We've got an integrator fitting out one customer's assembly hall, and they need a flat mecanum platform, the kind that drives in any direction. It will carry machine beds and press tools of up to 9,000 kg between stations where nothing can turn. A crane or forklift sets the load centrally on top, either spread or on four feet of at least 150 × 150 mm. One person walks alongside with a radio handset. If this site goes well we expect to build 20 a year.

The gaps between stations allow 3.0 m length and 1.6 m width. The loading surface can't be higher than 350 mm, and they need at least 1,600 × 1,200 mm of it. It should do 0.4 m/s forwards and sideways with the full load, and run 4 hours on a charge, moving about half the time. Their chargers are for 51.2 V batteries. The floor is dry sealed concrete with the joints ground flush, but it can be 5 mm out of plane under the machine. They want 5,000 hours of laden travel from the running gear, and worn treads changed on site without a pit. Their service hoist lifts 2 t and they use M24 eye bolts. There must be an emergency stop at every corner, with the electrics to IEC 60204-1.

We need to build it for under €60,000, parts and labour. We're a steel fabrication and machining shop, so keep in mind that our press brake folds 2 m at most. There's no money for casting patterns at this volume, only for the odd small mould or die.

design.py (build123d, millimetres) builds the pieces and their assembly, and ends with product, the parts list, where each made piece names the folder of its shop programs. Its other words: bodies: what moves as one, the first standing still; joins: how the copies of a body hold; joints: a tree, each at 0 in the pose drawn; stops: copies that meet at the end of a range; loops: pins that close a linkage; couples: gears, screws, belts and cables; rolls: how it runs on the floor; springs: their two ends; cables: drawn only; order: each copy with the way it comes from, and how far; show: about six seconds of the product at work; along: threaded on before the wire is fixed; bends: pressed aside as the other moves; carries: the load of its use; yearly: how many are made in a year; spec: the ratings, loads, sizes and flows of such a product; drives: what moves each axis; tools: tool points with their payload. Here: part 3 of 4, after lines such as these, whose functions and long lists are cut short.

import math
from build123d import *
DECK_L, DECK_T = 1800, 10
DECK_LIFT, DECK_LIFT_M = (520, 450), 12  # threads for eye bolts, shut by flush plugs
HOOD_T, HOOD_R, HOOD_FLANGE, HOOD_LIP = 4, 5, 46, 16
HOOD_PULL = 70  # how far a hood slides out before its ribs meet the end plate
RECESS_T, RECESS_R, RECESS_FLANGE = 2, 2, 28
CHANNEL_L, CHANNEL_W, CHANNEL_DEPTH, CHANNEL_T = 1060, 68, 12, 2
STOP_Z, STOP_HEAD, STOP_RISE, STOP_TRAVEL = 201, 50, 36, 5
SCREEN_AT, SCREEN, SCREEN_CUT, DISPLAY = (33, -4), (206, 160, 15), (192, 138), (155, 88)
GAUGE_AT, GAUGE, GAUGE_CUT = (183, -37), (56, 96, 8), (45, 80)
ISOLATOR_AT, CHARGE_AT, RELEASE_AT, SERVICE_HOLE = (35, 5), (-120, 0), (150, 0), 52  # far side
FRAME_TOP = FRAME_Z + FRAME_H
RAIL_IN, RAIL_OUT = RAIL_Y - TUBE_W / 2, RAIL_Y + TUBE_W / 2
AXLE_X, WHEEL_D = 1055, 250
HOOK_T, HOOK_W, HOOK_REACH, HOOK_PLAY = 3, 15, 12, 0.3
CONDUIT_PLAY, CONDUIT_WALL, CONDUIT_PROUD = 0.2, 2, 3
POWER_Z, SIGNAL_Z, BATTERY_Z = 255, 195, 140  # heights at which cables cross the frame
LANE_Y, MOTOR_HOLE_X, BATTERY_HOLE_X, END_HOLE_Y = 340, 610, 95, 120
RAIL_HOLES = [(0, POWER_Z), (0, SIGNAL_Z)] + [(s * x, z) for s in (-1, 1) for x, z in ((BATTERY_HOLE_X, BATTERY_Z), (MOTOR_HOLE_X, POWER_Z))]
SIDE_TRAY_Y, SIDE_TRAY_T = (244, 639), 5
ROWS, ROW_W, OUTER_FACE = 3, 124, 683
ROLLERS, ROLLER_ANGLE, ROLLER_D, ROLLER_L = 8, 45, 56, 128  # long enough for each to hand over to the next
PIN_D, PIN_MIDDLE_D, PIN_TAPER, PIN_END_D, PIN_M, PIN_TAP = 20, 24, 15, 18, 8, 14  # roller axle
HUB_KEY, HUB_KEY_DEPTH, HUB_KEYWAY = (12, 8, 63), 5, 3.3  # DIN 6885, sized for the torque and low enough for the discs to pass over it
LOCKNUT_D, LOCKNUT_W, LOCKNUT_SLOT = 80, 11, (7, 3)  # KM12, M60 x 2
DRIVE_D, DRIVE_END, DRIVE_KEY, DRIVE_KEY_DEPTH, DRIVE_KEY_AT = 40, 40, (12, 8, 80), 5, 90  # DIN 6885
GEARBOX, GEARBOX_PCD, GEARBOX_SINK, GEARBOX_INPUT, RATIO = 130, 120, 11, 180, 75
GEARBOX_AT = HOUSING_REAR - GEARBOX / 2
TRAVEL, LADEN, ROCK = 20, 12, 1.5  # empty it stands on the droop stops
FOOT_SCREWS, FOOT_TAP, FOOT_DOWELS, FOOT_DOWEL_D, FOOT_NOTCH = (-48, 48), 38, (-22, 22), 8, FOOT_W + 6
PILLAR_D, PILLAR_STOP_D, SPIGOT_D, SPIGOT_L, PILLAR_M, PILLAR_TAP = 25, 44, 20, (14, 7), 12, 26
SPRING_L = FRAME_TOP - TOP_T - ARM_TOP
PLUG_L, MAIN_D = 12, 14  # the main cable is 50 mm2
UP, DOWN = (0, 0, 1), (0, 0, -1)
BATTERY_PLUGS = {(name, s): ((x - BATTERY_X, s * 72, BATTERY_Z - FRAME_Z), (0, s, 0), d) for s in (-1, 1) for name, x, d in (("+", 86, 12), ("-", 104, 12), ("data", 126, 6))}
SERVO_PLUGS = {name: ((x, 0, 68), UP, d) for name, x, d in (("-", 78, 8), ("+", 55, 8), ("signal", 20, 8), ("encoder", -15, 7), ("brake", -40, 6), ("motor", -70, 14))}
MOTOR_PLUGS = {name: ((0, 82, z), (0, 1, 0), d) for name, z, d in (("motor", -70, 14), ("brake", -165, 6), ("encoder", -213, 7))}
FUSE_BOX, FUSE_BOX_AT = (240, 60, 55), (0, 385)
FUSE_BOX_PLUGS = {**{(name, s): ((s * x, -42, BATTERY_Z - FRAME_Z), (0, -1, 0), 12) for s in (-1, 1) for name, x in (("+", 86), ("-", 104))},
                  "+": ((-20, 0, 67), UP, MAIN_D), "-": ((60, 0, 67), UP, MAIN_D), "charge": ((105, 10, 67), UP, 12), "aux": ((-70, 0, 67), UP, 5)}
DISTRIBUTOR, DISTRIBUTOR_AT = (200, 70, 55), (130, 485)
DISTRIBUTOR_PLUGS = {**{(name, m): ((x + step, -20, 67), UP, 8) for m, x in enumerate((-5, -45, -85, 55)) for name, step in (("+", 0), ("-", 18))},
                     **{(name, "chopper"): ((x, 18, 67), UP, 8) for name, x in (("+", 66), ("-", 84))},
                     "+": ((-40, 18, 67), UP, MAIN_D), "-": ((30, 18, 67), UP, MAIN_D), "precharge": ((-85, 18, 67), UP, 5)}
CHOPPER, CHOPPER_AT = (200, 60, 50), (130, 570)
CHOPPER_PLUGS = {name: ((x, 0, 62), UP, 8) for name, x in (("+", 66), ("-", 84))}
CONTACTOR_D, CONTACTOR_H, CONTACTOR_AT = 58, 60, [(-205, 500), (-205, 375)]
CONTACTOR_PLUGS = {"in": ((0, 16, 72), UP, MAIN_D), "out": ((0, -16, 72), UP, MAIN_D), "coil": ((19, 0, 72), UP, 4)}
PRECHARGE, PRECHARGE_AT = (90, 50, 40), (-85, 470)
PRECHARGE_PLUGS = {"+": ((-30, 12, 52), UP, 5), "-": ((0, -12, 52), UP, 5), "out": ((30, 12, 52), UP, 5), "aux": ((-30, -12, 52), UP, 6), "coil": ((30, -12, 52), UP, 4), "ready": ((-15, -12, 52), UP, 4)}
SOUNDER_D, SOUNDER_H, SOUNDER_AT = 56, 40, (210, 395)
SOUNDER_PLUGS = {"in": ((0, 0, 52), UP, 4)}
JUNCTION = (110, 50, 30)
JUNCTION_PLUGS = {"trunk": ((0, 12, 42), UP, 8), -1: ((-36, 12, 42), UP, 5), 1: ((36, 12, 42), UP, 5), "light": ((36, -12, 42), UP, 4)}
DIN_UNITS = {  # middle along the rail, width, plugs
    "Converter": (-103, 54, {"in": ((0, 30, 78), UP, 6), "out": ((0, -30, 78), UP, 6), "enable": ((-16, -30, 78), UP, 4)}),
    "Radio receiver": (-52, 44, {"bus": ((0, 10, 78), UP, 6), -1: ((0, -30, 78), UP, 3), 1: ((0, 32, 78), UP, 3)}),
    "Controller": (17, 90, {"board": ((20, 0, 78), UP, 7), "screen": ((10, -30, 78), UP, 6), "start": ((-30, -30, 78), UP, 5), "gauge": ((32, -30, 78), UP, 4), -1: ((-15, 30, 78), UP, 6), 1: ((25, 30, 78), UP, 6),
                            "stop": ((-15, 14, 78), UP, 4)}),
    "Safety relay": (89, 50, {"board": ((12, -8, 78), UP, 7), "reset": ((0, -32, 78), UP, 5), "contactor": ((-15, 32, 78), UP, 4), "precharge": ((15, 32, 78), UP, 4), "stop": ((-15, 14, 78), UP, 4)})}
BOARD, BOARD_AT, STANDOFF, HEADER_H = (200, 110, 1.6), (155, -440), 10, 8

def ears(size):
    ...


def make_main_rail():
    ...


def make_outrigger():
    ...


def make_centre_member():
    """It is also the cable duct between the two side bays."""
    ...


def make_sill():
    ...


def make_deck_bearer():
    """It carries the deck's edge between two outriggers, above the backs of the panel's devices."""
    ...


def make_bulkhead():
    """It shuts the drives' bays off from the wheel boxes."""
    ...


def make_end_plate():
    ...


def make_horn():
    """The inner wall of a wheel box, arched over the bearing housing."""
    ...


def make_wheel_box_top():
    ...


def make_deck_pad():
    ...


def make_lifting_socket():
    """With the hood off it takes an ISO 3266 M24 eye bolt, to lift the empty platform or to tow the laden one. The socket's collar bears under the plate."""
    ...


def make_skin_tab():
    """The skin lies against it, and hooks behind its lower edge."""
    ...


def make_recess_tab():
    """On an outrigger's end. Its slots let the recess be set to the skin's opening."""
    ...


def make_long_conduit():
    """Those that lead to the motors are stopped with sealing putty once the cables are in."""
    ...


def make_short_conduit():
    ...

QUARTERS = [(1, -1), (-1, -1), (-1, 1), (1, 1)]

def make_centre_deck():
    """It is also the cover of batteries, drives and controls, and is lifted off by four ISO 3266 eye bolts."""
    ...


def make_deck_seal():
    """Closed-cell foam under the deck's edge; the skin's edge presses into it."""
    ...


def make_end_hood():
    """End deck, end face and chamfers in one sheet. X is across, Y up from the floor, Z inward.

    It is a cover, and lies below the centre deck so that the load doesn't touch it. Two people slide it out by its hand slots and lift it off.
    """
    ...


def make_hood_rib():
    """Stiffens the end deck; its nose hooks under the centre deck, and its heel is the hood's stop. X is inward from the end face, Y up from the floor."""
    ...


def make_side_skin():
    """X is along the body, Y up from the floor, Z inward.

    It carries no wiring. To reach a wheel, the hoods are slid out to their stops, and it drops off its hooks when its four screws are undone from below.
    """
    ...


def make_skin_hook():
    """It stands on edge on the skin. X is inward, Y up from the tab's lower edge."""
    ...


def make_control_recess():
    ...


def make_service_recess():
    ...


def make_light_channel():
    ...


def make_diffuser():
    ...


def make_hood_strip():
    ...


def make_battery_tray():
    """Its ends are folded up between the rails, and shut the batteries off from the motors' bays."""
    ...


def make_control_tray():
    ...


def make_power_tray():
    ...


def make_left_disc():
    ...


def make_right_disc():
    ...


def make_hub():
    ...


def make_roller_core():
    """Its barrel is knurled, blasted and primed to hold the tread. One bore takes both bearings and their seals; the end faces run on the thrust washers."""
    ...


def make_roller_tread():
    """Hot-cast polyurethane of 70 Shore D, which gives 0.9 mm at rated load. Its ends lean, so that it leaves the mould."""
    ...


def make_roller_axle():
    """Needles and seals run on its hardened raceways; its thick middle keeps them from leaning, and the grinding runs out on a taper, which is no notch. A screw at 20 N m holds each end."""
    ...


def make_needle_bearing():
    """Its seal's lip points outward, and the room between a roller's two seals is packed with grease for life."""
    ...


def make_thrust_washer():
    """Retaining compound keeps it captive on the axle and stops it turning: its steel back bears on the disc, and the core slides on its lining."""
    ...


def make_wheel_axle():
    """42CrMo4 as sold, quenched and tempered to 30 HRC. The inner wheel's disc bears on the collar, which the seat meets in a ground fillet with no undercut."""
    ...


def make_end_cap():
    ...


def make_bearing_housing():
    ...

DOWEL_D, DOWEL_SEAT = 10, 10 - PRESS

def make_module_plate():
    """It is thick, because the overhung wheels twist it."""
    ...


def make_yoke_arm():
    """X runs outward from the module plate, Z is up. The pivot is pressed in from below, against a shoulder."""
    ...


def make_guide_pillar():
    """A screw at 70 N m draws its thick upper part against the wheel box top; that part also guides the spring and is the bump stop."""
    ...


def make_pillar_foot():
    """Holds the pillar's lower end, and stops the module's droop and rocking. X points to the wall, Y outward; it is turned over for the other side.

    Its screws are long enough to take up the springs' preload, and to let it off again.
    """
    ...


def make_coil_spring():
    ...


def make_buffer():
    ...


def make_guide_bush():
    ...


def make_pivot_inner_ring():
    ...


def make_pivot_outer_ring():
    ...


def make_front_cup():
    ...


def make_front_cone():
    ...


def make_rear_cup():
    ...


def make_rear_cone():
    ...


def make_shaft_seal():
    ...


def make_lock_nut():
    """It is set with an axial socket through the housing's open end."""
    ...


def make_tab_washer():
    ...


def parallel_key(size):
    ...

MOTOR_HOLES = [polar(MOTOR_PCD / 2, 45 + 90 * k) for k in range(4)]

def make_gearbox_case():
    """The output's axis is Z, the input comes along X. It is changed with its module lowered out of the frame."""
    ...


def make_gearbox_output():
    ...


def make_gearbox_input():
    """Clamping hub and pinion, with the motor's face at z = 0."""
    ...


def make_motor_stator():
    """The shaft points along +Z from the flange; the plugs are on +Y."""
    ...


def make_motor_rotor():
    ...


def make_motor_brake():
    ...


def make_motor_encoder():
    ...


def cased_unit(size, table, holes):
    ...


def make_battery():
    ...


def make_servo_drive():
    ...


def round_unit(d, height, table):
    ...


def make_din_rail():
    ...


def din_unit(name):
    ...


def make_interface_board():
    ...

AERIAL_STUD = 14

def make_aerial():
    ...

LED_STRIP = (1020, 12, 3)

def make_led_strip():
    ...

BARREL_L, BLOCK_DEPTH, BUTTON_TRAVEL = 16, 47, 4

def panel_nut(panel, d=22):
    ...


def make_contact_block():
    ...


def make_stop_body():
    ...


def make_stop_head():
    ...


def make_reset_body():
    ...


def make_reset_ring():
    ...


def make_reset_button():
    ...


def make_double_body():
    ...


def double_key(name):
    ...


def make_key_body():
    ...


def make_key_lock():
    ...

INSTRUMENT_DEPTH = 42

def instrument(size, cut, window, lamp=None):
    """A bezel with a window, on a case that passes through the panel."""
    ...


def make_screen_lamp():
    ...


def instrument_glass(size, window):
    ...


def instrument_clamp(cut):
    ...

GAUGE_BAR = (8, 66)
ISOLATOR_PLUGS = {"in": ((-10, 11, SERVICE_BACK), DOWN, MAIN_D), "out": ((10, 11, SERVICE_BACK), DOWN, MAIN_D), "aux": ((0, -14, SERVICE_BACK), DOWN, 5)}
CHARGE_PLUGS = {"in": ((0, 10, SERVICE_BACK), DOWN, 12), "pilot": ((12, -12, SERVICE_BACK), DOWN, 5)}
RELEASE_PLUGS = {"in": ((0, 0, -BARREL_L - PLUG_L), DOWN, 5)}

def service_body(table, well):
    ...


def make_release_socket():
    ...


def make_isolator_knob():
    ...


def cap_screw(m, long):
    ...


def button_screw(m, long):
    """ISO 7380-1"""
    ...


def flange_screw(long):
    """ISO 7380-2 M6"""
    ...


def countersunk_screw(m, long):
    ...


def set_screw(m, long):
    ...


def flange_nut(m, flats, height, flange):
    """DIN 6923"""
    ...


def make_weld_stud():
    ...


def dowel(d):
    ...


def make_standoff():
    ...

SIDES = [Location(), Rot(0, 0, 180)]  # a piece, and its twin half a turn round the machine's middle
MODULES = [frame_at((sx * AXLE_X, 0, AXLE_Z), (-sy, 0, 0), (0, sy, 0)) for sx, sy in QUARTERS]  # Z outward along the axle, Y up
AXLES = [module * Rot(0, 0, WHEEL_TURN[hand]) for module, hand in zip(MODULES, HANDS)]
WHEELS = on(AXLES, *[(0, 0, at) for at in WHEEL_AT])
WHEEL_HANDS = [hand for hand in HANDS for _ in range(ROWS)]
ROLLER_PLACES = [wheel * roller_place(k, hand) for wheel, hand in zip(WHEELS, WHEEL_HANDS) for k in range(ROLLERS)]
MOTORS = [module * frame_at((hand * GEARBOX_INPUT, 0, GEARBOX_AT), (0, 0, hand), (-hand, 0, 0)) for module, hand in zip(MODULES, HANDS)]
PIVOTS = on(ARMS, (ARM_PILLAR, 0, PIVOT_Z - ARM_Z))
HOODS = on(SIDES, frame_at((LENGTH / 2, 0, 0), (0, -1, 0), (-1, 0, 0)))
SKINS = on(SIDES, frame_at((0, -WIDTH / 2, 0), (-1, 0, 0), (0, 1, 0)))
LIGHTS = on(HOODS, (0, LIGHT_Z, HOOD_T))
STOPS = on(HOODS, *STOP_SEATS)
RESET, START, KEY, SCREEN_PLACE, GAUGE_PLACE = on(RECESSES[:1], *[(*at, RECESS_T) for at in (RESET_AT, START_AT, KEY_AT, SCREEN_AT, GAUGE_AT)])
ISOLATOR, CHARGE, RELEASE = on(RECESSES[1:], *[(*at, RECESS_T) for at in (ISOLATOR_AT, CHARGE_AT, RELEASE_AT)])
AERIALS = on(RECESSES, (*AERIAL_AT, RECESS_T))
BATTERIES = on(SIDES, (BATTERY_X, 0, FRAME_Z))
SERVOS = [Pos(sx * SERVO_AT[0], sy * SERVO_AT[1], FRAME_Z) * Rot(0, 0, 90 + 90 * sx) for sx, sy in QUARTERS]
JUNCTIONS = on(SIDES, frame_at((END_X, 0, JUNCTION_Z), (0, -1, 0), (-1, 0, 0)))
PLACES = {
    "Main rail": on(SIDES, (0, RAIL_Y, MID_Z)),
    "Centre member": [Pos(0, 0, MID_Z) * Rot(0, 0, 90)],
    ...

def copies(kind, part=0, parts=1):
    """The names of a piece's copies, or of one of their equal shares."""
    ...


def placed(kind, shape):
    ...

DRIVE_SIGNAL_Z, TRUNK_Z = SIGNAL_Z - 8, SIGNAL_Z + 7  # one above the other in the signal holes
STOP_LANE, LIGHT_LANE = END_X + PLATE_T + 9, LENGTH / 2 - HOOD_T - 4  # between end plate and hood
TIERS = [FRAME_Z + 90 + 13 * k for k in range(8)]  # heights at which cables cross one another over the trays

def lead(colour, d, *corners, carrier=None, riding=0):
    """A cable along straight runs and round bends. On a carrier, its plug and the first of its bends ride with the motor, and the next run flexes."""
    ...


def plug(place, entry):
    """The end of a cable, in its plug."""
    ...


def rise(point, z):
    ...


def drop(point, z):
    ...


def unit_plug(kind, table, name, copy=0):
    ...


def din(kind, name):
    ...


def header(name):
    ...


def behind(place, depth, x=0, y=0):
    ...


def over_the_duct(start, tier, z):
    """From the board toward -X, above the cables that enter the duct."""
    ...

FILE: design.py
def corner_cables(m):
    """Supply, signals and the motor's three leads of one drive."""
    sx, sy = QUARTERS[m]
    servo = {name: plug(SERVOS[m], entry) for name, entry in SERVO_PLUGS.items()}
    found = []
    for pole, colour, z in (("+", "red", POWER_Z + 5), ("-", "black", POWER_Z - 5)):
        start = unit_plug("Distributor", DISTRIBUTOR_PLUGS, (pole, m))
        if sy > 0:
            way = [(start.X if sx > 0 else -110, LANE_Y, z)]
        else:
            way = [(start.X, 400 - 15 * sx, z), (5 * sx, LANE_Y - 10 - 10 * sx, z), (5 * sx, -LANE_Y, z)]
        found.append(lead(colour, 8, *rise(start, z), *way, (servo[pole].X, sy * LANE_Y, z), *drop(servo[pole], z)))
    start, z = header(("drive", m)), DRIVE_SIGNAL_Z
    if sy > 0:
        way = [*rise(start, z), (6 * sx, -LANE_Y + 5 * sx, z), (6 * sx, LANE_Y, z)]
    elif sx > 0:
        way = [*rise(start, z), (start.X, -LANE_Y, z)]
    else:
        way = over_the_duct(start, TIERS[2], z)
    found.append(lead("grey", 8, *way, (sx * 440, sy * LANE_Y, z), (servo["signal"].X, sy * 400, z + 8), *drop(servo["signal"], z + 8)))
    # the thin leads first loop toward the centre line, which leaves each over 130 mm to flex in
    for name, colour, dx, dz, loop, dip in (("motor", "orange", 5, 8, 0, 0), ("brake", "grey", -5, -11, 14, 0), ("encoder", "green", 5, -9, 28, 40)):
        x, z = sx * (MOTOR_HOLE_X + dx), POWER_Z + dz
        start = plug(MOTORS[m], MOTOR_PLUGS[name])
        if loop:
            way = [*rise(start, z), (start.X, sy * loop, z), (x, sy * loop, z), (x, sy * (RAIL_IN - CONDUIT_PROUD), z)]
        else:
            way = [*rise(start, POWER_Z - 5), (x, sy * (GEARBOX_AT + 50), z)]
        found.append(lead(colour, MOTOR_PLUGS[name][2], *way, (x, sy * 350, z), *drop(servo[name], z - dip), carrier=f"carrier {m + 1}", riding=3 if loop else 1))
    return found


def end_cables(e):
    """The trunk to one end's junction box, and from there to its two stops and its light.

    These three lie in loops of over half a metre, so that the hood can be lifted off and stood by the frame before they are unplugged.
    """
    sx, side = 1 - 2 * e, SIDES[e]
    box = {name: plug(JUNCTIONS[e], entry) for name, entry in JUNCTION_PLUGS.items()}
    start, x, z = header(("end", sx)), sx * (MOTOR_HOLE_X - 10), POWER_Z
    way = [*rise(start, TRUNK_Z), (start.X, -LANE_Y, TRUNK_Z)] if sx > 0 else over_the_duct(start, TIERS[3], TRUNK_Z)
    found = [lead("grey", 8, *way, (sx * 440, -LANE_Y, TRUNK_Z), (sx * 545, -LANE_Y - 15, TIERS[2] + 4), (x, -LANE_Y + 10, z), (x, 0, z), (sx * 1000, 0, z), (sx * 1100, 0, box["trunk"].Z), box["trunk"])]

    def here(*point):
        return (side * Pos(*point)).position

    def looped(x, y, levels, out, back):
        return [here(x, *at) for at in ((y, levels[0]), (out, levels[0]), (out, levels[1]), (back, levels[1]), (back, levels[2]))]

    for s, place in zip((-1, 1), STOPS[2 * e:]):
        start, end = box[s], behind(place, BLOCK_DEPTH - 8, 5, 19)
        y, levels = -s * END_HOLE_Y, (z + 4, z - 30, z - 64)
        found.append(lead("yellow", 5, start, (sx * 1185, start.Y, start.Z), here(1185, y, levels[0]), *looped(STOP_LANE, y, levels, -s * 480, -s * 190),
                          here(STOP_LANE, -s * 570, levels[2]), here(STOP_LANE, -s * 570, z), here(STOP_LANE, -s * 612, z), *drop(end, z)))
    start, y, levels = box["light"], -END_HOLE_Y, (z - 4, z - 32, z - 60)
    end = (LIGHTS[e] * Pos(LED_STRIP[0] / 2, 0, CHANNEL_DEPTH - CHANNEL_T - 3)).position
    found.append(lead("black", 4, start, (sx * 1190, start.Y, start.Z), here(1190, y, levels[0]), *looped(LIGHT_LANE, y, levels, -440, -150),
                      here(LIGHT_LANE, -550, levels[2]), (end.X, -sx * 550, end.Z), end))
    return found


def power_cables():
    fuse = {name: unit_plug("Fuse box", FUSE_BOX_PLUGS, name) for name in FUSE_BOX_PLUGS}
    bus = {name: unit_plug("Distributor", DISTRIBUTOR_PLUGS, name) for name in DISTRIBUTOR_PLUGS}
    pre = {name: unit_plug("Precharge unit", PRECHARGE_PLUGS, name) for name in PRECHARGE_PLUGS}
    first, second = ({name: unit_plug("Contactor", CONTACTOR_PLUGS, name, k) for name in CONTACTOR_PLUGS} for k in (0, 1))
    switch = {name: plug(ISOLATOR, entry) for name, entry in ISOLATOR_PLUGS.items()}
    charge = {name: plug(CHARGE, entry) for name, entry in CHARGE_PLUGS.items()}
    found = [lead(colour, 12, plug(BATTERIES[b], BATTERY_PLUGS[pole, s]), fuse[pole, s]) for b, s in enumerate((1, -1)) for pole, colour in (("+", "red"), ("-", "black"))]
    level = switch["in"].Z
    found += [
        lead("red", MAIN_D, *rise(fuse["+"], level), (switch["in"].X, 500, level), switch["in"]),
        lead("red", MAIN_D, switch["out"], (switch["out"].X, first["in"].Y, level), *drop(first["in"], level)),
        lead("red", MAIN_D, *rise(first["out"], TIERS[2]), *drop(second["in"], TIERS[2])),
        lead("red", MAIN_D, *rise(second["out"], TIERS[7]), *drop(bus["+"], TIERS[7])),
        lead("black", MAIN_D, *rise(fuse["-"], TIERS[3]), (bus["-"].X + 5, 418, TIERS[3]), *drop(bus["-"], TIERS[3])),
        lead("orange", 12, charge["in"], (charge["in"].X, 500, charge["in"].Z), *drop(fuse["charge"], charge["in"].Z)),
        *[lead(colour, 8, *rise(bus[pole, "chopper"], TIERS[0]), *drop(unit_plug("Brake chopper", CHOPPER_PLUGS, pole), TIERS[0])) for pole, colour in (("+", "red"), ("-", "black"))],
        lead("red", 5, switch["aux"], (switch["aux"].X, 530, switch["aux"].Z), *drop(pre["+"], switch["aux"].Z)),
        lead("black", 5, *rise(fuse["aux"], TIERS[0]), *drop(pre["-"], TIERS[0])),
        lead("red", 5, *rise(pre["out"], TIERS[0]), *drop(bus["precharge"], TIERS[0])),
        lead("grey", 4, *rise(pre["ready"], TIERS[0] - 6), *drop(second["coil"], TIERS[0] - 6)),
        lead("black", 6, *rise(pre["aux"], TIERS[4]), (0, LANE_Y, TIERS[4] + 1), (0, -LANE_Y + 25, TIERS[4] + 1), *drop(din("Converter", "in"), TIERS[4]))]
    for name, end, x, z, turn in (("contactor", first["coil"], -11, SIGNAL_Z + 3, 352), ("precharge", pre["coil"], -6, SIGNAL_Z + 9, 372)):
        found.append(lead("grey", 4, *rise(din("Safety relay", name), z), (x, -LANE_Y, z), (x, turn - 25, z), (max(end.X, -150), turn, z), *drop(end, z)))
    z = SIGNAL_Z + 4
    found.append(lead("grey", 4, *rise(header("sounder"), z), (11, -LANE_Y, z), (11, LANE_Y, z), *drop(unit_plug("Sounder", SOUNDER_PLUGS, "in"), z)))
    return found


def service_cables():
    """From the service recess through the duct: the charging socket's contacts, the brake release and the second aerial."""
    pilot, release, aerial = plug(CHARGE, CHARGE_PLUGS["pilot"]), plug(RELEASE, RELEASE_PLUGS["in"]), behind(AERIALS[1], AERIAL_STUD)
    found = []
    for colour, d, start, way, x, z, end in (("yellow", 5, pilot, [(pilot.X, 535, pilot.Z), (15, 535, SIGNAL_Z + 2)], 3, SIGNAL_Z + 2, header("charger")),
                                             ("grey", 5, release, [(release.X, 560, release.Z), (0, 540, release.Z)], 3, SIGNAL_Z + 11, header("release")),
                                             ("black", 3, aerial, [(aerial.X, 545, aerial.Z), (-10, 545, aerial.Z - 10)], -1, SIGNAL_Z - 2, din("Radio receiver", 1))):
        found.append(lead(colour, d, start, *way, (x, LANE_Y + 60, z), (x, -LANE_Y - 10, z), *drop(end, z)))
    return found


def control_cables():
    found = [lead("grey", d, *rise(a, z), *drop(b, z)) for d, a, b, z in (
        (6, din("Converter", "out"), header("supply"), TIERS[6]), (6, din("Radio receiver", "bus"), header("radio"), TIERS[5]),
        (7, din("Controller", "board"), header("controller"), TIERS[3]), (7, din("Safety relay", "board"), header("safety"), TIERS[1] + 6),
        (4, din("Safety relay", "stop"), din("Controller", "stop"), TIERS[1]))]
    for b, (s, up, z) in enumerate(((1, (150, -365), TIERS[5]), (-1, (-60, -365), TIERS[2]))):
        start, x = plug(BATTERIES[b], BATTERY_PLUGS["data", -s]), s * BATTERY_HOLE_X
        found.append(lead("blue", 6, start, (start.X, -100, BATTERY_Z), (x, -160, BATTERY_Z), (x, -LANE_Y + 20, BATTERY_Z), (*up, BATTERY_Z), (*up, z), *drop(din("Controller", s), z)))
    for d, place, depth, x, y, end, z in ((5, RESET, BLOCK_DEPTH, 5, 0, din("Safety relay", "reset"), 0), (4, KEY, BLOCK_DEPTH, 5, 0, din("Converter", "enable"), TIERS[7]),
                                          (6, SCREEN_PLACE, INSTRUMENT_DEPTH, -80, 22, din("Controller", "screen"), 0), (5, SCREEN_PLACE, INSTRUMENT_DEPTH, 80, -20, header("screen"), 0),
                                          (5, START, BLOCK_DEPTH, 5, 0, din("Controller", "start"), TIERS[1]), (4, GAUGE_PLACE, INSTRUMENT_DEPTH, 0, 34, din("Controller", "gauge"), 0)):
        start = behind(place, depth, x, y)
        turn = [(start.X, -540, start.Z)] + ([(start.X, -540 + 15, z)] if z else [])
        found.append(lead("grey", d, start, *turn, *drop(end, z or start.Z)))
    start = behind(AERIALS[0], AERIAL_STUD)
    found.append(lead("black", 3, start, (start.X, -540, start.Z), *drop(din("Radio receiver", -1), start.Z)))
    return found


# ---------------------------------------------------------------- order of assembly
def axis(place, local=UP):
    return [round(v, 5) for v in (place * Pos(*local)).position - place.position]


def put(names, way=None, travel=60):
    return {"put": names, "from": list(way), "travel": travel} if way else {"put": names}


def group(name, steps):
    return {"group": name, "steps": steps}


def one(kind, k):
    return [f"{kind}-{k + 1}"]


def frame_steps():
    steps = [put(copies("Centre member")), *[put(one("Main rail", k), (0, s, 0)) for k, s in enumerate((1, -1))]]
    for kind in ("Outrigger", "Deck bearer", "Bulkhead", "Sill", "Deck pad", "Horn", "End plate", "Wheel box top"):
        steps.append(put(copies(kind), UP, 220))
    return steps + [put(copies("Lifting socket"), DOWN, 220), *[put(copies("Skin tab", k, 2) + copies("Recess tab", k, 2), (0, s, 0)) for k, s in enumerate((-1, 1))], put(copies("Foot dowel"), DOWN)]


def roller_steps(r):
    place = ROLLER_PLACES[r]
    steps = [put(one("Roller core", r)), put(one("Roller tread", r), axis(place, (1, 0, 0))), put(one("Roller axle", r), axis(place), 140)]
    for kind, travel in (("Needle bearing", 35), ("Thrust washer", 10)):
        steps += [put(one(kind, 2 * r + k), axis(place, end), travel) for k, end in enumerate((UP, DOWN))]
    return group(f"roller {r + 1}", steps)


def wheel_discs(w):
    hand = WHEEL_HANDS[w]
    return copies("Right disc" if hand > 0 else "Left disc", WHEEL_HANDS[:w].count(hand), len(WHEELS) // 2)


def wheel_steps(w):
    """The second disc is clocked by the rollers' axles, and screwed tight after them."""
    discs = [put([wheel_discs(w)[k]], axis(WHEELS[w], end), 30) for k, end in enumerate((UP, DOWN))]
    screws = [put(copies("Disc screw", 2 * w + k, 2 * len(WHEELS)), axis(WHEELS[w], end), 45) for k, end in enumerate((UP, DOWN))]
    steps = [put(one("Hub", w)), discs[0], screws[0], discs[1]]
    for r in range(ROLLERS * w, ROLLERS * (w + 1)):
        place = ROLLER_PLACES[r]
        steps += [roller_steps(r), put([f"@roller {r + 1}"], axis(place, (1, 0, 0)), 60), *[put(one("Roller screw", 2 * r + k), axis(place, end), 25) for k, end in enumerate((UP, DOWN))]]
    return group(f"wheel {w + 1}", [*steps, screws[1]])


def module_steps(m):
    def own(*kinds):
        return [name for kind in kinds for name in copies(kind, m, len(MODULES))]

    out, back, keyway, motor = axis(MODULES[m]), axis(MODULES[m], DOWN), axis(AXLES[m], (1, 0, 0)), axis(MOTORS[m], DOWN)
    steps = [put(own("Module plate")), put(own("Arm dowel"), out), put(own("Yoke arm"), out), put(own("Arm screw"), back, 90),
             *[put(one("Pivot outer ring", k) + one("Pivot inner ring", k), DOWN) for k in (2 * m, 2 * m + 1)], put(own("Guide bush"), DOWN),
             put(own("Bearing housing"), out, 140), put(own("Housing screw"), out, 80), put(own("Front bearing cup"), out), put(own("Rear bearing cup"), back),
             group(f"axle {m + 1}", [put(own("Wheel axle")), put(own("Front bearing cone"), back, 270)]), put([f"@axle {m + 1}"], out, 290), put(own("Shaft seal"), out, 370),
             put(own("Rear bearing cone"), back, 170), put(own("Tab washer"), back, 140), put(own("Lock nut"), back, 140), put(own("Drive key", "Hub key"), keyway, 14),
             put(own("Gearbox case", "Gearbox output", "Gearbox input"), back, 130), put(own("Gearbox screw"), back, 170),
             put(own("Motor stator", "Motor rotor", "Motor brake", "Motor encoder"), motor, 80), put(own("Motor screw"), motor, 240)]
    for w in range(ROWS * m, ROWS * (m + 1)):
        steps += [wheel_steps(w), put([f"@wheel {w + 1}"], out, 360)]
    steps += [put(own("End cap"), out), put(own("End screw"), out), put(own("Buffer"), UP), put(own("Coil spring"), UP), put(own("Guide pillar"), UP, 220)]
    return [group(f"module {m + 1}", steps), put([f"@module {m + 1}"], DOWN, 300), put(own("Pillar screw"), UP), put(own("Pillar foot"), DOWN), put(own("Foot screw"), DOWN)]


def device_steps(name, place, front, rear, part=0, parts=1):
    """A panel device: its front parts go through the panel, the others follow from behind."""
    return [put([c for piece in front for c in copies(f"{name} {piece}", part, parts)], axis(place), 80), *[put(copies(f"{name} {piece}", part, parts), axis(place, DOWN), 70) for piece in rear]]


RECESS_NAMES = ("Control recess", "Service recess")
DEVICES = [[("Screen", SCREEN_PLACE, ["case", "glass", "lamp"], ["clamp"]), ("Gauge", GAUGE_PLACE, ["case", "bar"], ["clamp"]), ("Reset", RESET, ["body", "ring", "button"], ["nut", "contacts"]),
            ("Start", START, ["body", "green key", "red key"], ["nut", "contacts"]), ("Key switch", KEY, ["body", "lock"], ["nut", "contacts"])],
           [("Isolator", ISOLATOR, ["body", "knob"], ["nut"]), ("Charge socket", CHARGE, ["body"], ["nut"]), ("Release socket", RELEASE, ["body"], ["nut"])]]


def recess_steps(k):
    inward, outward = axis(SKINS[k]), axis(SKINS[k], DOWN)
    steps = [put(copies(RECESS_NAMES[k])), put(copies("Recess stud", k, 2), inward), put(one("Aerial", k), outward, 90), put(one("Aerial nut", k), inward),
             *[step for device in DEVICES[k] for step in device_steps(*device)]]
    return [group(f"recess {k + 1}", steps), put([f"@recess {k + 1}"], outward, 160), put(copies("Recess nut", k, 2), inward, 30)]


def skin_steps(k):
    steps = [put(one("Side skin", k)), put(copies("Skin hook", k, 2), axis(SKINS[k]))]
    return [group(f"skin {k + 1}", steps), {"put": [f"@skin {k + 1}"], "path": [[0, 0, -HOOK_REACH - 3], axis(SKINS[k], (0, 0, -80))]}, put(copies("Skin screw", k, 2), DOWN)]


def deck_steps():
    steps = [put(copies("Centre deck")), put(copies("Deck seal"), DOWN)]
    return [group("deck", steps), put(["@deck"], UP), put(copies("Deck screw") + copies("Deck plug"), UP)]


def hood_steps(e):
    inward = axis(HOODS[e])
    steps = [put(one("End hood", e)), put(copies("Hood rib", e, 2), DOWN), put(copies("Light stud", e, 2), inward), put(one("Diffuser", e), inward),
             group(f"light {e + 1}", [put(one("Light channel", e)), put(one("LED strip", e), axis(HOODS[e], DOWN))]), put([f"@light {e + 1}"], inward), put(copies("Light nut", e, 2), inward),
             *[step for k in (2 * e, 2 * e + 1) for step in device_steps("Stop", STOPS[k], ["body", "head"], ["nut", "contacts"], k, len(STOPS))]]
    return [group(f"hood {e + 1}", steps), {"put": [f"@hood {e + 1}"], "path": [axis(HOODS[e], (0, 0, 4 - HOOD_PULL)), [0, 0, 220]]}, put(copies("Hood screw", e, 2), DOWN)]


def electric_steps():
    """Each side tray is fitted out on the bench, and lifted into the frame."""
    def on_side(side, *kinds):
        return [name for kind in kinds for name, place in zip(copies(kind), PLACES[kind]) if place.position.Y * side > 0]

    rail = group("control rail", [put(copies("DIN rail")), *[put(copies(name), (1, 0, 0), 300) for name in DIN_UNITS]])
    control = [put(copies("Control tray")), put(on_side(-1, "Servo drive", "Standoff"), UP), rail, put(["@control rail"], UP),
               put(copies("Interface board"), UP), put(on_side(-1, "Unit screw", "Rail screw", "Board screw"), UP, 100)]
    power = [put(copies("Power tray")), put(on_side(1, "Servo drive", "Fuse box", "Distributor", "Contactor", "Precharge unit", "Brake chopper", "Sounder"), UP), put(on_side(1, "Unit screw"), UP, 100)]
    return [group("control tray", control), put(["@control tray"], DOWN, 140), group("power tray", power), put(["@power tray"], DOWN, 140), put(copies("Battery tray"), DOWN, 220),
            put(copies("Tray screw"), DOWN), put(copies("Battery"), UP, 220), put(copies("Battery screw"), UP, 220),
            *[put(names, axis(JUNCTIONS[e]), 40) for e in (0, 1) for names in (one("Junction box", e), copies("Junction screw", e, 2))]]


def conduit_steps():
    long, short = copies("Long conduit"), copies("Short conduit")
    count = len(RAIL_HOLES)
    return [put(long[:count], (0, 1, 0), 110), put(long[count:2 * count], (0, -1, 0), 110), put(long[2 * count:] + short, (1, 0, 0), 110), put(copies("Hood strip"), UP)]


if __name__ == "__main__":
    stud, stud_nut, cover_screw, block = make_weld_stud(), flange_nut(6, 10, 6, 14.2), flange_screw(12), make_contact_block()
    assembly = Compound(children=[
        *placed("Main rail", make_main_rail()),  # Main rail
        *placed("Centre member", make_centre_member()),  # Centre member
        *placed("Outrigger", make_outrigger()),  # Outrigger
        *placed("Bulkhead", make_bulkhead()),  # Bulkhead
        *placed("End plate", make_end_plate()),  # End plate
        *placed("Horn", make_horn()),  # Horn
        *placed("Wheel box top", make_wheel_box_top()),  # Wheel box top
        *placed("Sill", make_sill()),  # Sill
        *placed("Deck bearer", make_deck_bearer()),  # Deck bearer
        *placed("Deck pad", make_deck_pad()),  # Deck pad
        *placed("Lifting socket", make_lifting_socket()),  # Lifting socket
        *placed("Skin tab", make_skin_tab()),  # Skin tab
        *placed("Recess tab", make_recess_tab()),  # Recess tab
        *placed("Long conduit", make_long_conduit()),  # Long conduit
        *placed("Short conduit", make_short_conduit()),  # Short conduit
        *placed("Hood strip", make_hood_strip()),  # Hood strip
        *placed("Centre deck", make_centre_deck()),  # Centre deck
        *placed("Deck screw", countersunk_screw(10, 25)),  # Deck screw
        *placed("Deck plug", set_screw(DECK_LIFT_M, DECK_T)),  # Deck plug
        *placed("Deck seal", make_deck_seal()),  # Deck seal
        *placed("End hood", make_end_hood()),  # End hood
        *placed("Hood rib", make_hood_rib()),  # Hood rib
        *placed("Light channel", make_light_channel()),  # Light channel
        *placed("Diffuser", make_diffuser()),  # Diffuser
        *placed("LED strip", make_led_strip()),  # LED strip
        *placed("Light stud", stud),  # Light stud
        *placed("Light nut", stud_nut),  # Light nut
        *placed("Hood screw", button_screw(8, 16)),  # Hood screw
        *placed("Side skin", make_side_skin()),  # Side skin
        *placed("Skin hook", make_skin_hook()),  # Skin hook
        *placed("Skin screw", cover_screw),  # Skin screw
        *placed("Control recess", make_control_recess()),  # Control recess
        *placed("Service recess", make_service_recess()),  # Service recess
        *placed("Recess stud", stud),  # Recess stud
        *placed("Recess nut", stud_nut),  # Recess nut
        *placed("Battery tray", make_battery_tray()),  # Battery tray
        *placed("Control tray", make_control_tray()),  # Control tray
        *placed("Power tray", make_power_tray()),  # Power tray
        *placed("Tray screw", cover_screw),  # Tray screw
        *placed("Module plate", make_module_plate()),  # Module plate
        *placed("Yoke arm", make_yoke_arm()),  # Yoke arm
        *placed("Arm screw", cap_screw(12, 65)),  # Arm screw
        *placed("Arm dowel", dowel(DOWEL_D)),  # Arm dowel
        *placed("Pivot outer ring", make_pivot_outer_ring()),  # Pivot outer ring
        *placed("Pivot inner ring", make_pivot_inner_ring()),  # Pivot inner ring
        *placed("Guide bush", make_guide_bush()),  # Guide bush
        *placed("Buffer", make_buffer()),  # Buffer
        *placed("Coil spring", make_coil_spring()),  # Coil spring
        *placed("Guide pillar", make_guide_pillar()),  # Guide pillar
        *placed("Pillar screw", countersunk_screw(PILLAR_M, 30)),  # Pillar screw
        *placed("Pillar foot", make_pillar_foot()),  # Pillar foot
        *placed("Foot dowel", dowel(FOOT_DOWEL_D)),  # Foot dowel
        *placed("Foot screw", button_screw(10, 50)),  # Foot screw
        *placed("Bearing housing", make_bearing_housing()),  # Bearing housing
        *placed("Housing screw", cap_screw(12, 45)),  # Housing screw
        *placed("Front bearing cup", make_front_cup()),  # Front bearing cup
        *placed("Front bearing cone", make_front_cone()),  # Front bearing cone
        *placed("Rear bearing cup", make_rear_cup()),  # Rear bearing cup
        *placed("Rear bearing cone", make_rear_cone()),  # Rear bearing cone
        *placed("Shaft seal", make_shaft_seal()),  # Shaft seal
        *placed("Wheel axle", make_wheel_axle()),  # Wheel axle
        *placed("Tab washer", make_tab_washer()),  # Tab washer
        *placed("Lock nut", make_lock_nut()),  # Lock nut
        *placed("Drive key", parallel_key(DRIVE_KEY)),  # Drive key
        *placed("Hub key", parallel_key(HUB_KEY)),  # Hub key
        *placed("End cap", make_end_cap()),  # End cap
        *placed("End screw", cap_screw(16, 40)),  # End screw
        *placed("Gearbox case", make_gearbox_case()),  # Gearbox case
        *placed("Gearbox output", make_gearbox_output()),  # Gearbox output
        *placed("Gearbox input", make_gearbox_input()),  # Gearbox input
        *placed("Gearbox screw", cap_screw(10, 140)),  # Gearbox screw
        *placed("Motor stator", make_motor_stator()),  # Motor stator
        *placed("Motor rotor", make_motor_rotor()),  # Motor rotor
        *placed("Motor brake", make_motor_brake()),  # Motor brake
        *placed("Motor encoder", make_motor_encoder()),  # Motor encoder
        *placed("Motor screw", cap_screw(8, 30)),  # Motor screw
        *placed("Hub", make_hub()),  # Hub
        *placed("Left disc", make_left_disc()),  # Left disc
        *placed("Right disc", make_right_disc()),  # Right disc
        *placed("Disc screw", cap_screw(8, 30)),  # Disc screw
        *placed("Roller core", make_roller_core()),  # Roller core
        *placed("Roller tread", make_roller_tread()),  # Roller tread
        *placed("Needle bearing", make_needle_bearing()),  # Needle bearing
        *placed("Thrust washer", make_thrust_washer()),  # Thrust washer
        *placed("Roller axle", make_roller_axle()),  # Roller axle
        *placed("Roller screw", button_screw(PIN_M, 16)),  # Roller screw
        *placed("Battery", make_battery()),  # Battery
        *placed("Battery screw", cap_screw(6, 10)),  # Battery screw
        *placed("Servo drive", make_servo_drive()),  # Servo drive
        *placed("Fuse box", cased_unit(FUSE_BOX, FUSE_BOX_PLUGS, ears(FUSE_BOX))),  # Fuse box
        *placed("Distributor", cased_unit(DISTRIBUTOR, DISTRIBUTOR_PLUGS, ears(DISTRIBUTOR))),  # Distributor
        *placed("Contactor", round_unit(CONTACTOR_D, CONTACTOR_H, CONTACTOR_PLUGS)),  # Contactor
        *placed("Precharge unit", cased_unit(PRECHARGE, PRECHARGE_PLUGS, ears(PRECHARGE))),  # Precharge unit
        *placed("Brake chopper", cased_unit(CHOPPER, CHOPPER_PLUGS, ears(CHOPPER))),  # Brake chopper
        *placed("Sounder", round_unit(SOUNDER_D, SOUNDER_H, SOUNDER_PLUGS)),  # Sounder
        *placed("Unit screw", cap_screw(5, 8)),  # Unit screw
        *placed("Rail screw", cap_screw(5, 6)),  # Rail screw
        *placed("Junction box", cased_unit(JUNCTION, JUNCTION_PLUGS, ears(JUNCTION))),  # Junction box
        *placed("Junction screw", cap_screw(5, 12)),  # Junction screw
        *placed("DIN rail", make_din_rail()),  # DIN rail
        *placed("Converter", din_unit("Converter")),  # Converter
        *placed("Radio receiver", din_unit("Radio receiver")),  # Radio receiver
        *placed("Controller", din_unit("Controller")),  # Controller
        *placed("Safety relay", din_unit("Safety relay")),  # Safety relay
        *placed("Aerial", make_aerial()),  # Aerial
        *placed("Aerial nut", panel_nut(RECESS_T, 12)),  # Aerial nut
        *placed("Interface board", make_interface_board()),  # Interface board
        *placed("Standoff", make_standoff()),  # Standoff
        *placed("Board screw", cap_screw(3, 6)),  # Board screw
        *placed("Stop body", make_stop_body()),  # Stop body
        *placed("Stop head", make_stop_head()),  # Stop head
        *placed("Stop nut", panel_nut(HOOD_T)),  # Stop nut
        *placed("Stop contacts", block),  # Stop contacts
        *placed("Reset body", make_reset_body()),  # Reset body
        *placed("Reset ring", make_reset_ring()),  # Reset ring
        *placed("Reset button", make_reset_button()),  # Reset button
        *placed("Reset nut", panel_nut(RECESS_T)),  # Reset nut
        *placed("Reset contacts", block),  # Reset contacts
        *placed("Start body", make_double_body()),  # Start body
        *placed("Start green key", double_key("start")),  # Start green key
        *placed("Start red key", double_key("halt")),  # Start red key
        *placed("Start nut", panel_nut(RECESS_T)),  # Start nut
        *placed("Start contacts", block),  # Start contacts
        *placed("Key switch body", make_key_body()),  # Key switch body
        *placed("Key switch lock", make_key_lock()),  # Key switch lock
        *placed("Key switch nut", panel_nut(RECESS_T)),  # Key switch nut
        *placed("Key switch contacts", block),  # Key switch contacts
        *placed("Screen case", instrument(SCREEN, SCREEN_CUT, DISPLAY, make_screen_lamp())),  # Screen case
        *placed("Screen glass", instrument_glass(SCREEN, DISPLAY)),  # Screen glass
        *placed("Screen lamp", make_screen_lamp()),  # Screen lamp
        *placed("Screen clamp", instrument_clamp(SCREEN_CUT)),  # Screen clamp
        *placed("Gauge case", instrument(GAUGE, GAUGE_CUT, GAUGE_BAR)),  # Gauge case
        *placed("Gauge bar", instrument_glass(GAUGE, GAUGE_BAR)),  # Gauge bar
        *placed("Gauge clamp", instrument_clamp(GAUGE_CUT)),  # Gauge clamp
        *placed("Isolator body", service_body(ISOLATOR_PLUGS, 44.3)),  # Isolator body
        *placed("Isolator knob", make_isolator_knob()),  # Isolator knob
        *placed("Isolator nut", panel_nut(RECESS_T, SERVICE_HOLE - 2)),  # Isolator nut

        *placed("Charge socket body", service_body(CHARGE_PLUGS, 48)),  # Charge socket body
        *placed("Charge socket nut", panel_nut(RECESS_T, SERVICE_HOLE - 2)),  # Charge socket nut
        *placed("Release socket body", make_release_socket()),  # Release socket body
        *placed("Release socket nut", panel_nut(RECESS_T)),  # Release socket nut
    ])

# ---------------------------------------------------------------- product
GREY, FRAME_PAINT = "#a9a9ab paint", "dark grey paint"
S355, C45 = "structural steel S355", "steel C45"


def made(folder, material, finish, *threads):
    return {"folder": folder, "material": material, "finish": finish, **({"threads": list(threads)} if threads else {})}


def bought(name, material, finish, grams, *threads):
    return {"bought": name, "material": material, "finish": finish, "grams": grams, **({"threads": list(threads)} if threads else {})}


def thread(male, d, pitch, start, end):
    return {"male": male, "d": d, "pitch": pitch, "from": list(start), "to": list(end)}


def on_z(male, d, pitch, start, end):
    return thread(male, d, pitch, (0, 0, start), (0, 0, end))


def panel_device(name, title, panel, fronts, d=22, material="PA6", contacts=True):
    """fronts: finish and grams of each part that shows; the first has the threaded barrel."""
    found = {f"{name} {part}": bought(title, material, finish, grams) for part, (finish, grams) in fronts.items()}
    found[f"{name} body"]["threads"] = [on_z(True, d, 1.5, -12, -0.5)]
    found[f"{name} nut"] = bought(title, "PA6", "grey plastic", 4, on_z(False, d, 1.5, -panel - 6, -panel))
    if contacts:
        found[f"{name} contacts"] = bought(title, "PA6", "grey plastic", 28)
    return found


STUD = bought("weld stud M6 x 16, ISO 13918 PT, steel 4.8, copper plated", "mild steel S235", "copper plated steel", 3, on_z(True, 6, 1, 2, 16))
STUD_NUT = bought("flange nut M6, class 8, zinc plated, DIN 6923", "steel, class 8", "zinc steel", 3, on_z(False, 6, 1, 0, 6))
MOTOR = "servo motor 130 mm, 48 V 1.5 kW, 3000 rpm, 4.8 N m, with spring-applied brake 8 N m 24 V and encoder 1024 pulses"
REDUCER = "bevel planetary gearbox 75:1, 400 N m rated, 800 N m peak, hollow output 40 with keyway, for a 130 mm motor flange"
SCREEN_NAME, GAUGE_NAME = "touch screen 7 inch, 24 V 6 W, with panel clamp", "battery charge gauge, LED bar, 24 V 0.5 W, with panel clamp"
FRONT_NAME, REAR_NAME = "taper roller bearing 33017, 85 x 130 x 36", "taper roller bearing 33112, 60 x 100 x 30"
PIVOT_NAME = "spherical plain bearing GE30UK-2RS, 30 x 47 x 22, sealed, maintenance-free"
PIECES = {
    **{name: made(name.lower().replace(" ", "_"), S355, FRAME_PAINT) for name in
       ("Main rail", "Centre member", "Outrigger", "Bulkhead", "End plate", "Horn", "Wheel box top", "Sill", "Deck bearer", "Deck pad", "Lifting socket", "Skin tab", "Recess tab")},
    "Long conduit": made("long_conduit", "PVC", "grey plastic"),
    "Short conduit": made("short_conduit", "PVC", "grey plastic"),
    "Hood strip": made("hood_strip", "PET", "black plastic"),
    "Centre deck": made("centre_deck", S355, GREY),
    "Deck seal": made("deck_seal", "foam", "dark grey rubber"),
    "End hood": made("end_hood", "mild steel S235", GREY),
    "Hood rib": made("hood_rib", "mild steel S235", GREY),
    "Side skin": made("side_skin", "mild steel S235", GREY),
    "Skin hook": made("skin_hook", "mild steel S235", GREY),
    "Control recess": made("control_recess", "steel DC01", GREY),
    "Service recess": made("service_recess", "steel DC01", GREY),
    "Light channel": made("light_channel", "aluminium 6063-T6", "aluminium"),
    "Diffuser": made("diffuser", "acrylic", "#45b878 plastic"),
    "Battery tray": made("battery_tray", "mild steel S235", FRAME_PAINT),
    "Control tray": made("control_tray", "aluminium 5052-H32", "aluminium"),
    "Power tray": made("power_tray", "aluminium 5052-H32", "aluminium"),
    "Module plate": made("module_plate", C45, "blackened steel"),
    "Yoke arm": made("yoke_arm", C45, "blackened steel"),
    "Guide pillar": made("guide_pillar", "case-hardening steel 16MnCr5", "chrome"),
    "Pillar foot": made("pillar_foot", S355, "zinc steel"),
    "Coil spring": made("coil_spring", "spring steel", "blackened steel"),
    "Bearing housing": made("bearing_housing", C45, "blackened steel"),
    "Wheel axle": made("wheel_axle", "alloy steel 42CrMo4", "steel"),
    "End cap": made("end_cap", C45, "zinc steel"),
    "Hub": made("hub", "aluminium 6061-T6", "aluminium"),
    "Left disc": made("left_disc", "aluminium 7075-T6", "aluminium"),
    "Right disc": made("right_disc", "aluminium 7075-T6", "aluminium"),
    "Roller core": made("roller_core", C45, "blackened steel"),
    "Roller tread": made("roller_tread", "rubber PU", "#c9cb0c plastic"),  # polyurethane rubber, hot-cast, 70 Shore D
    "Roller axle": made("roller_axle", "case-hardening steel 16MnCr5", "steel"),
    "Interface board": made("interface_board", "FR4", "green plastic"),
    # The screws of modules and wheels are class 10.9; all screws go in with threadlocker.
    **{name: {"bought": size, **({"finish": "zinc steel"} if "screw" in name else {})} for name, size in {
        "Deck screw": "ISO10642 M10x25", "Deck plug": "ISO4026 M12x10", "Pillar screw": "ISO10642 M12x30", "Foot screw": "ISO7380 M10x50", "Hood screw": "ISO7380 M8x16", "Roller screw": "ISO7380 M8x16",
        "Arm screw": "ISO4762 M12x65", "Housing screw": "ISO4762 M12x45", "End screw": "ISO4762 M16x40", "Gearbox screw": "ISO4762 M10x140", "Motor screw": "ISO4762 M8x30",
        "Disc screw": "ISO4762 M8x30", "Battery screw": "ISO4762 M6x10", "Unit screw": "ISO4762 M5x8", "Rail screw": "ISO4762 M5x6", "Junction screw": "ISO4762 M5x12", "Board screw": "ISO4762 M3x6",
        "Arm dowel": "ISO2338 10x30", "Foot dowel": "ISO2338 8x30"}.items()},
    **{f"{where} screw": bought("button head flange screw M6 x 12, class 10.9, ISO 7380-2", "steel, class 10.9", "zinc steel", 4, on_z(True, 6, 1, 0, -12)) for where in ("Skin", "Tray")},
    **{f"{where} stud": STUD for where in ("Light", "Recess")},
    **{f"{where} nut": STUD_NUT for where in ("Light", "Recess")},
    "Needle bearing": bought("full-complement drawn cup needle bearing HN2020, 20 x 26 x 20, with NBR sealing ring G 20 x 26 x 4", "bearing steel 100Cr6", "bright steel", 32),
    "Thrust washer": bought("composite thrust washer 18 x 32 x 1.5, ISO 6525", "steel, bronze and PTFE", "bronze", 6),
    "Pivot outer ring": bought(PIVOT_NAME, "bearing steel 100Cr6", "ground steel", 75),
    "Pivot inner ring": bought(PIVOT_NAME, "bearing steel 100Cr6", "ground steel", 80),
    "Guide bush": bought("flanged sintered bush 25 x 30 x 25, flange 35 x 2.5, oil-filled", "sintered bronze", "bronze", 40),
    "Buffer": bought("polyurethane spring buffer 63 x 125, 92 Shore A, 11 kN at 10 mm, stud M12", "TPU", "#b5482a plastic", 490, on_z(True, 12, 1.75, -18, 0)),
    "Front bearing cup": bought(FRONT_NAME, "bearing steel 100Cr6", "ground steel", 500),
    "Front bearing cone": bought(FRONT_NAME, "bearing steel 100Cr6", "ground steel", 1250),
    "Rear bearing cup": bought(REAR_NAME, "bearing steel 100Cr6", "ground steel", 280),
    "Rear bearing cone": bought(REAR_NAME, "bearing steel 100Cr6", "ground steel", 640),
    "Shaft seal": bought("rotary shaft seal 100 x 130 x 12, type A", "rubber NBR", "black rubber", 90),
    "Lock nut": bought("bearing nut KM12, M60 x 2", "steel", "blackened steel", 170, on_z(False, 60, 2, 0, LOCKNUT_W)),
    "Tab washer": bought("tab washer MB12, 60 x 86 x 1.5", "steel DC01", "steel", 25),
    "Drive key": bought("parallel key DIN6885 A 12 x 8 x 80, steel C45", C45, "steel", 58),
    "Hub key": bought("parallel key DIN6885 A 12 x 8 x 63, steel C45", C45, "steel", 45),
    "Gearbox case": bought(REDUCER, "ductile iron", "#3c5a82 paint", 11500, *[thread(False, 8, 1.25, (GEARBOX_INPUT, y, z), (GEARBOX_INPUT - 22, y, z)) for y, z in MOTOR_HOLES]),
    "Gearbox output": bought(REDUCER, "case-hardening steel 16MnCr5", "steel", 2400),
    "Gearbox input": bought(REDUCER, "case-hardening steel 16MnCr5", "steel", 750),
    "Motor stator": bought(MOTOR, "aluminium and electrical steel", "black paint", 5200),
    "Motor rotor": bought(MOTOR, "steel and magnets", "steel", 2300),
    "Motor brake": bought(MOTOR, "steel", "dark grey paint", 1700),
    "Motor encoder": bought(MOTOR, "aluminium", "black paint", 350),
    "Battery": bought("lithium iron phosphate battery 51.2 V 100 Ah, 150 A peak, with protection, thermistors, CAN and two lifting handles", "steel", "#2d4f7c paint", 46000),
    "Servo drive": bought("servo drive 48 V, 40 A rated, 80 A peak, CANopen, safe torque off, brake output 24 V 1 A with a supply of its own", "aluminium", "black paint", 1500),
    "Fuse box": bought("battery fuse box 80 V, 2 x 125 A, main fuse 160 A, charger 63 A with blocking diode", "PA6-GF30 V0", "black plastic", 900),
    "Distributor": bought("fused distributor 80 V 300 A, 5 x 60 A", "PA6-GF30 V0", "blue plastic", 900),
    "Contactor": bought("sealed contactor 80 V 250 A, coil 24 V 4 W, mirror contact", "PA6-GF30 V0", "black plastic", 430),
    "Precharge unit": bought("precharge unit 22 ohm 50 W, coil 24 V 2 W, with a voltage monitor whose ready contact closes at 95%", "aluminium", "aluminium", 300),
    "Brake chopper": bought("braking chopper 59 V with resistor 1 ohm, 3.5 kW for 15 s, 300 W rated, with thermal cut-out", "aluminium", "aluminium", 1300),
    "Sounder": bought("warning sounder 24 V 1 W, 90 dB", "ABS", "red plastic", 90),
    "Junction box": bought("passive junction box, three M12 outlets, 24 V 4 A", "PA6-GF30", "yellow plastic", 160),
    "DIN rail": bought("top-hat rail EN 60715 35 x 7.5 x 300", "steel", "zinc steel", 110),
    "Converter": bought("DC converter 48 V to 24 V 10 A, with remote switch, rail clip", "aluminium", "aluminium", 650),
    "Radio receiver": bought("safety radio receiver 24 V 3 W, CANopen, two aerial inputs, two stop contacts, rail clip", "PC V0", "orange plastic", 250),
    "Controller": bought("motion controller 24 V 8 W, CANopen, rail clip", "PC V0", "light grey plastic", 400),
    "Safety relay": bought("two-channel safety relay 24 V 3 W, three safety contacts 6 A and two delayed ones, rail clip", "PC V0", "yellow plastic", 300),
    "Aerial": bought("flat aerial 2.4 GHz, stud M12 x 1", "ABS", "black plastic", 40, on_z(True, 12, 1, -AERIAL_STUD, 0)),
    "Aerial nut": bought("round panel nut M12 x 1", "brass", "brass", 9, on_z(False, 12, 1, -RECESS_T - 6, -RECESS_T)),
    "Standoff": bought("hexagon standoff M3 x 10, male and female", "brass", "brass", 2, on_z(True, 3, 0.5, -SIDE_TRAY_T, 0), on_z(False, 3, 0.5, STANDOFF, STANDOFF - 7)),
    "LED strip": bought("self-adhesive green LED strip 24 V 10 W, 1020 long", "PC", "white plastic", 45),
    **panel_device("Stop", "emergency stop button 22 mm, 50 mm head, twist release, 2 NC", HOOD_T, {"body": ("grey plastic", 20), "head": ("#a00818 plastic", 20)}),
    **panel_device("Reset", "push button 22 mm, 41 mm cap, momentary, 1 NO, lit 24 V", RECESS_T, {"body": ("black plastic", 26), "ring": ("chrome", 4), "button": ("#0808b8 plastic", 8)}),
    **panel_device("Start", "double push button 22 mm, 1 NO + 1 NC", RECESS_T, {"body": ("black plastic", 45), "green key": ("#2f8a3c plastic", 4), "red key": ("#b0382a plastic", 7)}),
    **panel_device("Key switch", "ignition key switch with mounting plate, 22 mm barrel, 60 V 5 A", RECESS_T, {"body": ("chrome", 35), "lock": ("black paint", 24)}, material="zinc"),
    **panel_device("Isolator", "battery isolator switch 80 V 300 A, with a 10 A fuse in its auxiliary outlet", RECESS_T, {"body": ("black plastic", 260), "knob": ("red plastic", 40)}, SERVICE_HOLE - 2, contacts=False),
    **panel_device("Charge socket", "charging socket 80 V 50 A, keyed, touch-proof, with 2 NC contacts that the plug opens", RECESS_T, {"body": ("black plastic", 220)}, SERVICE_HOLE - 2, contacts=False),
    **panel_device("Release socket", "panel socket 22 mm, two poles, 24 V 10 A, keyed", RECESS_T, {"body": ("black plastic", 25)}, contacts=False),
    "Screen case": bought(SCREEN_NAME, "ABS", "#343432 plastic", 640),
    "Screen glass": bought(SCREEN_NAME, "glass", "#242422 plastic", 50),
    "Screen lamp": bought(SCREEN_NAME, "PC", "#b8c0b0 plastic", 0.1),
    "Screen clamp": bought(SCREEN_NAME, "PA6", "black plastic", 40),
    "Gauge case": bought(GAUGE_NAME, "ABS", "black plastic", 90),
    "Gauge bar": bought(GAUGE_NAME, "PC", "#3c9a48 plastic", 2),
    "Gauge clamp": bought(GAUGE_NAME, "PA6", "black plastic", 12),
}

CARRIER_PARTS = ("Module plate", "Yoke arm", "Arm screw", "Arm dowel", "Pivot outer ring", "Buffer", "Bearing housing", "Housing screw", "Front bearing cup", "Rear bearing cup", "Shaft seal",
                 "Gearbox case", "Gearbox screw", "Motor stator", "Motor brake", "Motor encoder", "Motor screw")
WHEEL_PARTS = ("Wheel axle", "Front bearing cone", "Rear bearing cone", "Tab washer", "Lock nut", "Drive key", "Hub key", "End cap", "End screw", "Gearbox output", "Hub", "Disc screw",
               "Roller axle", "Roller screw", "Thrust washer")
ROLLER_PARTS = ("Roller core", "Roller tread", "Needle bearing")
bodies, joins, joints, loops, stops, couples, drives, springs, bends = {"frame": copies("Main rail")}, [], [], [], [], [], [], [], []


def joint(name, kind, parent, moves, place, way, **more):
    joints.append({"name": name, "type": kind, "on": parent, "moves": moves, "at": list(place.position), "axis": list(way), **more})


def join(first, others, how):
    joins.extend([first, other, how] for other in others)


for m, (sx, sy) in enumerate(QUARTERS):
    n, rail, end = m + 1, f"Main rail-{1 + (sy < 0)}", 1 + (sx < 0)
    own = {kind: copies(kind, m, len(MODULES)) for kind in PLACES}
    # MAG fillet welds, and on the top face butt welds that are dressed flush; the pillars' holes, the feet's dowel holes and the threads for feet, deck and covers are cut afterwards
    join(f"Outrigger-{n}", [rail, f"Sill-{n}", f"Deck bearer-{1 + (sy > 0)}", f"Recess tab-{n}"], "weld")
    join(f"Bulkhead-{end}", [rail, f"Sill-{n}", f"Deck pad-{n}", f"Horn-{n}", f"Wheel box top-{n}"], "weld")
    join(f"End plate-{end}", [f"Horn-{n}", f"Wheel box top-{n}"], "weld")
    join(f"Wheel box top-{n}", [f"Horn-{n}", f"Lifting socket-{n}"], "weld")
    join(f"Sill-{n}", [f"Deck pad-{n}"], "weld")
    outer, inner = ((0, 1) if sx * sy < 0 else (3, 2))
    join(f"Wheel box top-{n}", one("Skin tab", 4 * (sy > 0) + outer), "weld")
    join(f"Sill-{n}", one("Skin tab", 4 * (sy > 0) + inner), "weld")
    join(f"Outrigger-{n}", copies("Long conduit")[2 * len(RAIL_HOLES) + 2 * m:][:2], "glue")
    join(f"Wheel box top-{n}", own["Hood strip"], "glue")
    for name, place in zip(own["Foot dowel"], PLACES["Foot dowel"][4 * m:]):
        join(f"{'End plate' if abs(place.position.X) > AXLE_X else 'Bulkhead'}-{end}", [name], "press")
    join(f"Module plate-{n}", own["Arm dowel"], "press")
    join(f"Bearing housing-{n}", own["Front bearing cup"] + own["Rear bearing cup"] + own["Shaft seal"], "press")
    join(f"Wheel axle-{n}", own["Front bearing cone"] + own["Rear bearing cone"], "press")

    bodies[f"carrier {n}"] = [name for kind in CARRIER_PARTS for name in own[kind]]
    bodies[f"wheel {n}"] = [name for kind in WHEEL_PARTS for name in own[kind]] + [name for w in range(ROWS * m, ROWS * n) for name in wheel_discs(w)]
    bodies[f"rotor {n}"] = own["Motor rotor"] + own["Gearbox input"]
    near, far = 2 * m, 2 * m + 1
    joint(f"suspension {n}", "slide", "frame", f"slider {near + 1}", PIVOTS[near], UP, range=[0, TRAVEL])
    joint(f"second guide {n}", "slide", "frame", f"slider {far + 1}", PIVOTS[far], UP, range=[0, TRAVEL])
    joint(f"rock {n}", "hinge", f"slider {near + 1}", f"carrier {n}", PIVOTS[near], (sy, 0, 0), range=[-ROCK, ROCK], after={f"suspension {n}": LADEN}, holds_by="load")  # the floor sets it
    loops.append({"between": [f"slider {far + 1}", f"carrier {n}"], "at": list(PIVOTS[far].position), "axis": [1, 0, 0]})
    joint(f"wheel {n}", "hinge", f"carrier {n}", f"wheel {n}", WHEELS[ROWS * m + 1], (0, 1, 0))
    joint(f"rotor {n}", "hinge", f"carrier {n}", f"rotor {n}", MOTORS[m], axis(MOTORS[m]))
    couples.append({"follows": f"rotor {n}", "drive": f"wheel {n}", "ratio": sy * RATIO, "between": [f"Gearbox input-{n}", f"Gearbox output-{n}"], "unit": True})
    drives.append({"joint": f"wheel {n}", "by": [f"Motor stator-{n}", f"Motor rotor-{n}"], "rated": 270, "peak": 540, "speed": 240, "brake": True})
    bends += [[name, f"Wheel box top-{n}"] for name in own["Buffer"]]
    for k, slide in ((near, f"suspension {n}"), (far, f"second guide {n}")):
        bodies[f"slider {k + 1}"] = one("Pivot inner ring", k) + one("Guide bush", k)
        join(f"Yoke arm-{k + 1}", one("Pivot outer ring", k), "press")
        join(f"Pivot inner ring-{k + 1}", one("Guide bush", k), "press")
        stops += [{"joint": slide, "at": at, "between": one(a, k) + one(b, k)} for at, a, b in ((0, "Guide bush", "Pillar foot"), (TRAVEL, "Yoke arm", "Guide pillar"))]
        seat = PLACES["Coil spring"][k].position
        springs.append({"copy": f"Coil spring-{k + 1}", "from": [f"carrier {n}", list(seat)], "to": ["frame", list(seat + Vector(0, 0, SPRING_L))]})
    bodies[f"stop {n}"] = own["Stop head"]
    joint(f"stop {n}", "slide", "frame", f"stop {n}", STOPS[m], axis(STOPS[m], DOWN), range=[0, STOP_TRAVEL])

for r, place in enumerate(ROLLER_PLACES):
    bodies[f"roller {r + 1}"] = [name for kind in ROLLER_PARTS for name in copies(kind, r, len(ROLLER_PLACES))]
    joint(f"roller {r + 1}", "hinge", f"wheel {r // (ROWS * ROLLERS) + 1}", f"roller {r + 1}", place, axis(place))
    join(f"Roller tread-{r + 1}", one("Roller core", r), "overmould")
    join(f"Roller core-{r + 1}", copies("Needle bearing", r, len(ROLLER_PLACES)), "press")
    join(f"Roller axle-{r + 1}", copies("Thrust washer", r, len(ROLLER_PLACES)), "glue")

for k in (0, 1):
    join(f"Main rail-{k + 1}", copies("Centre member"), "weld")
    join(f"Main rail-{k + 1}", copies("Long conduit")[k * len(RAIL_HOLES):][:len(RAIL_HOLES)], "glue")
    join(f"Bulkhead-{k + 1}", copies("Short conduit", k, 2)[:1], "glue")
    join(f"End plate-{k + 1}", copies("Short conduit", k, 2)[1:], "glue")
    join(f"End hood-{k + 1}", copies("Light stud", k, 2), "weld")  # capacitor discharge
    join(f"End hood-{k + 1}", copies("Hood rib", k, 2), "weld")  # stitch welds
    join(f"Side skin-{k + 1}", copies("Skin hook", k, 2), "weld")
    join(f"{RECESS_NAMES[k]}-1", copies("Recess stud", k, 2), "weld")
    join("Centre deck-1", one("Deck seal", k), "glue")
    join(f"Light channel-{k + 1}", one("LED strip", k), "glue")
    join(f"Light channel-{k + 1}", one("Diffuser", k), "glue")  # silicone, at its middle only
join("DIN rail-1", [f"{name}-1" for name in DIN_UNITS], "clamp")
for name in ("Screen", "Gauge"):
    join(f"{name} case-1", copies(f"{name} clamp"), "clamp")

for name, piece, place in (("reset", "Reset button", RESET), ("start", "Start green key", START), ("halt", "Start red key", START)):
    bodies[name] = copies(piece)
    joint(name, "slide", "frame", name, place, axis(place, DOWN), range=[0, BUTTON_TRAVEL])
for name, piece, place in (("key", "Key switch lock", KEY), ("isolator", "Isolator knob", ISOLATOR)):
    bodies[name] = copies(piece)
    joint(name, "hinge", "frame", name, place, axis(place), range=[-90, 0])

RUN = 900
SHOW = [{"move": {"start": BUTTON_TRAVEL}, "seconds": 0.2}, {"move": {"start": 0}, "seconds": 0.2}, {"light": True, "seconds": 0.3}, {"move": {"roll": RUN}, "seconds": 2.3},
        *[{"move": {"roll": RUN * (2 - k) / 3, **{f"suspension {m + 1}": LADEN * (sx == end) for m, (sx, _) in enumerate(QUARTERS)},
                    **{f"rock {m + 1}": sy * ROCK * (sx == end) for m, (sx, sy) in enumerate(QUARTERS)},
                    **{f"roller {r + 1}": 180 * (k + 1) for r in range(len(ROLLER_PLACES))}}, "seconds": 1, "steady": True} for k, end in enumerate((-1, 1, 0))]]
product = {
    "name": "Low-deck mecanum platform, 9,000 kg",
    "yearly": 20,
    "pieces": PIECES, "bodies": bodies, "joins": joins, "joints": joints, "loops": loops, "stops": stops, "couples": couples, "drives": drives, "springs": springs, "bends": bends,
    "rolls": {"along": [1, 0, 0], "wheels": [[f"wheel {m + 1}", *copies("Roller tread", m, len(MODULES))] for m in range(len(MODULES))]},
    "tools": [{"on": "Centre deck-1", "at": [0, 0, FRAME_TOP + DECK_T], "payload_kg": 9000}],
    "carries": [{"on": ["Centre deck-1"], "newtons": 88300}],
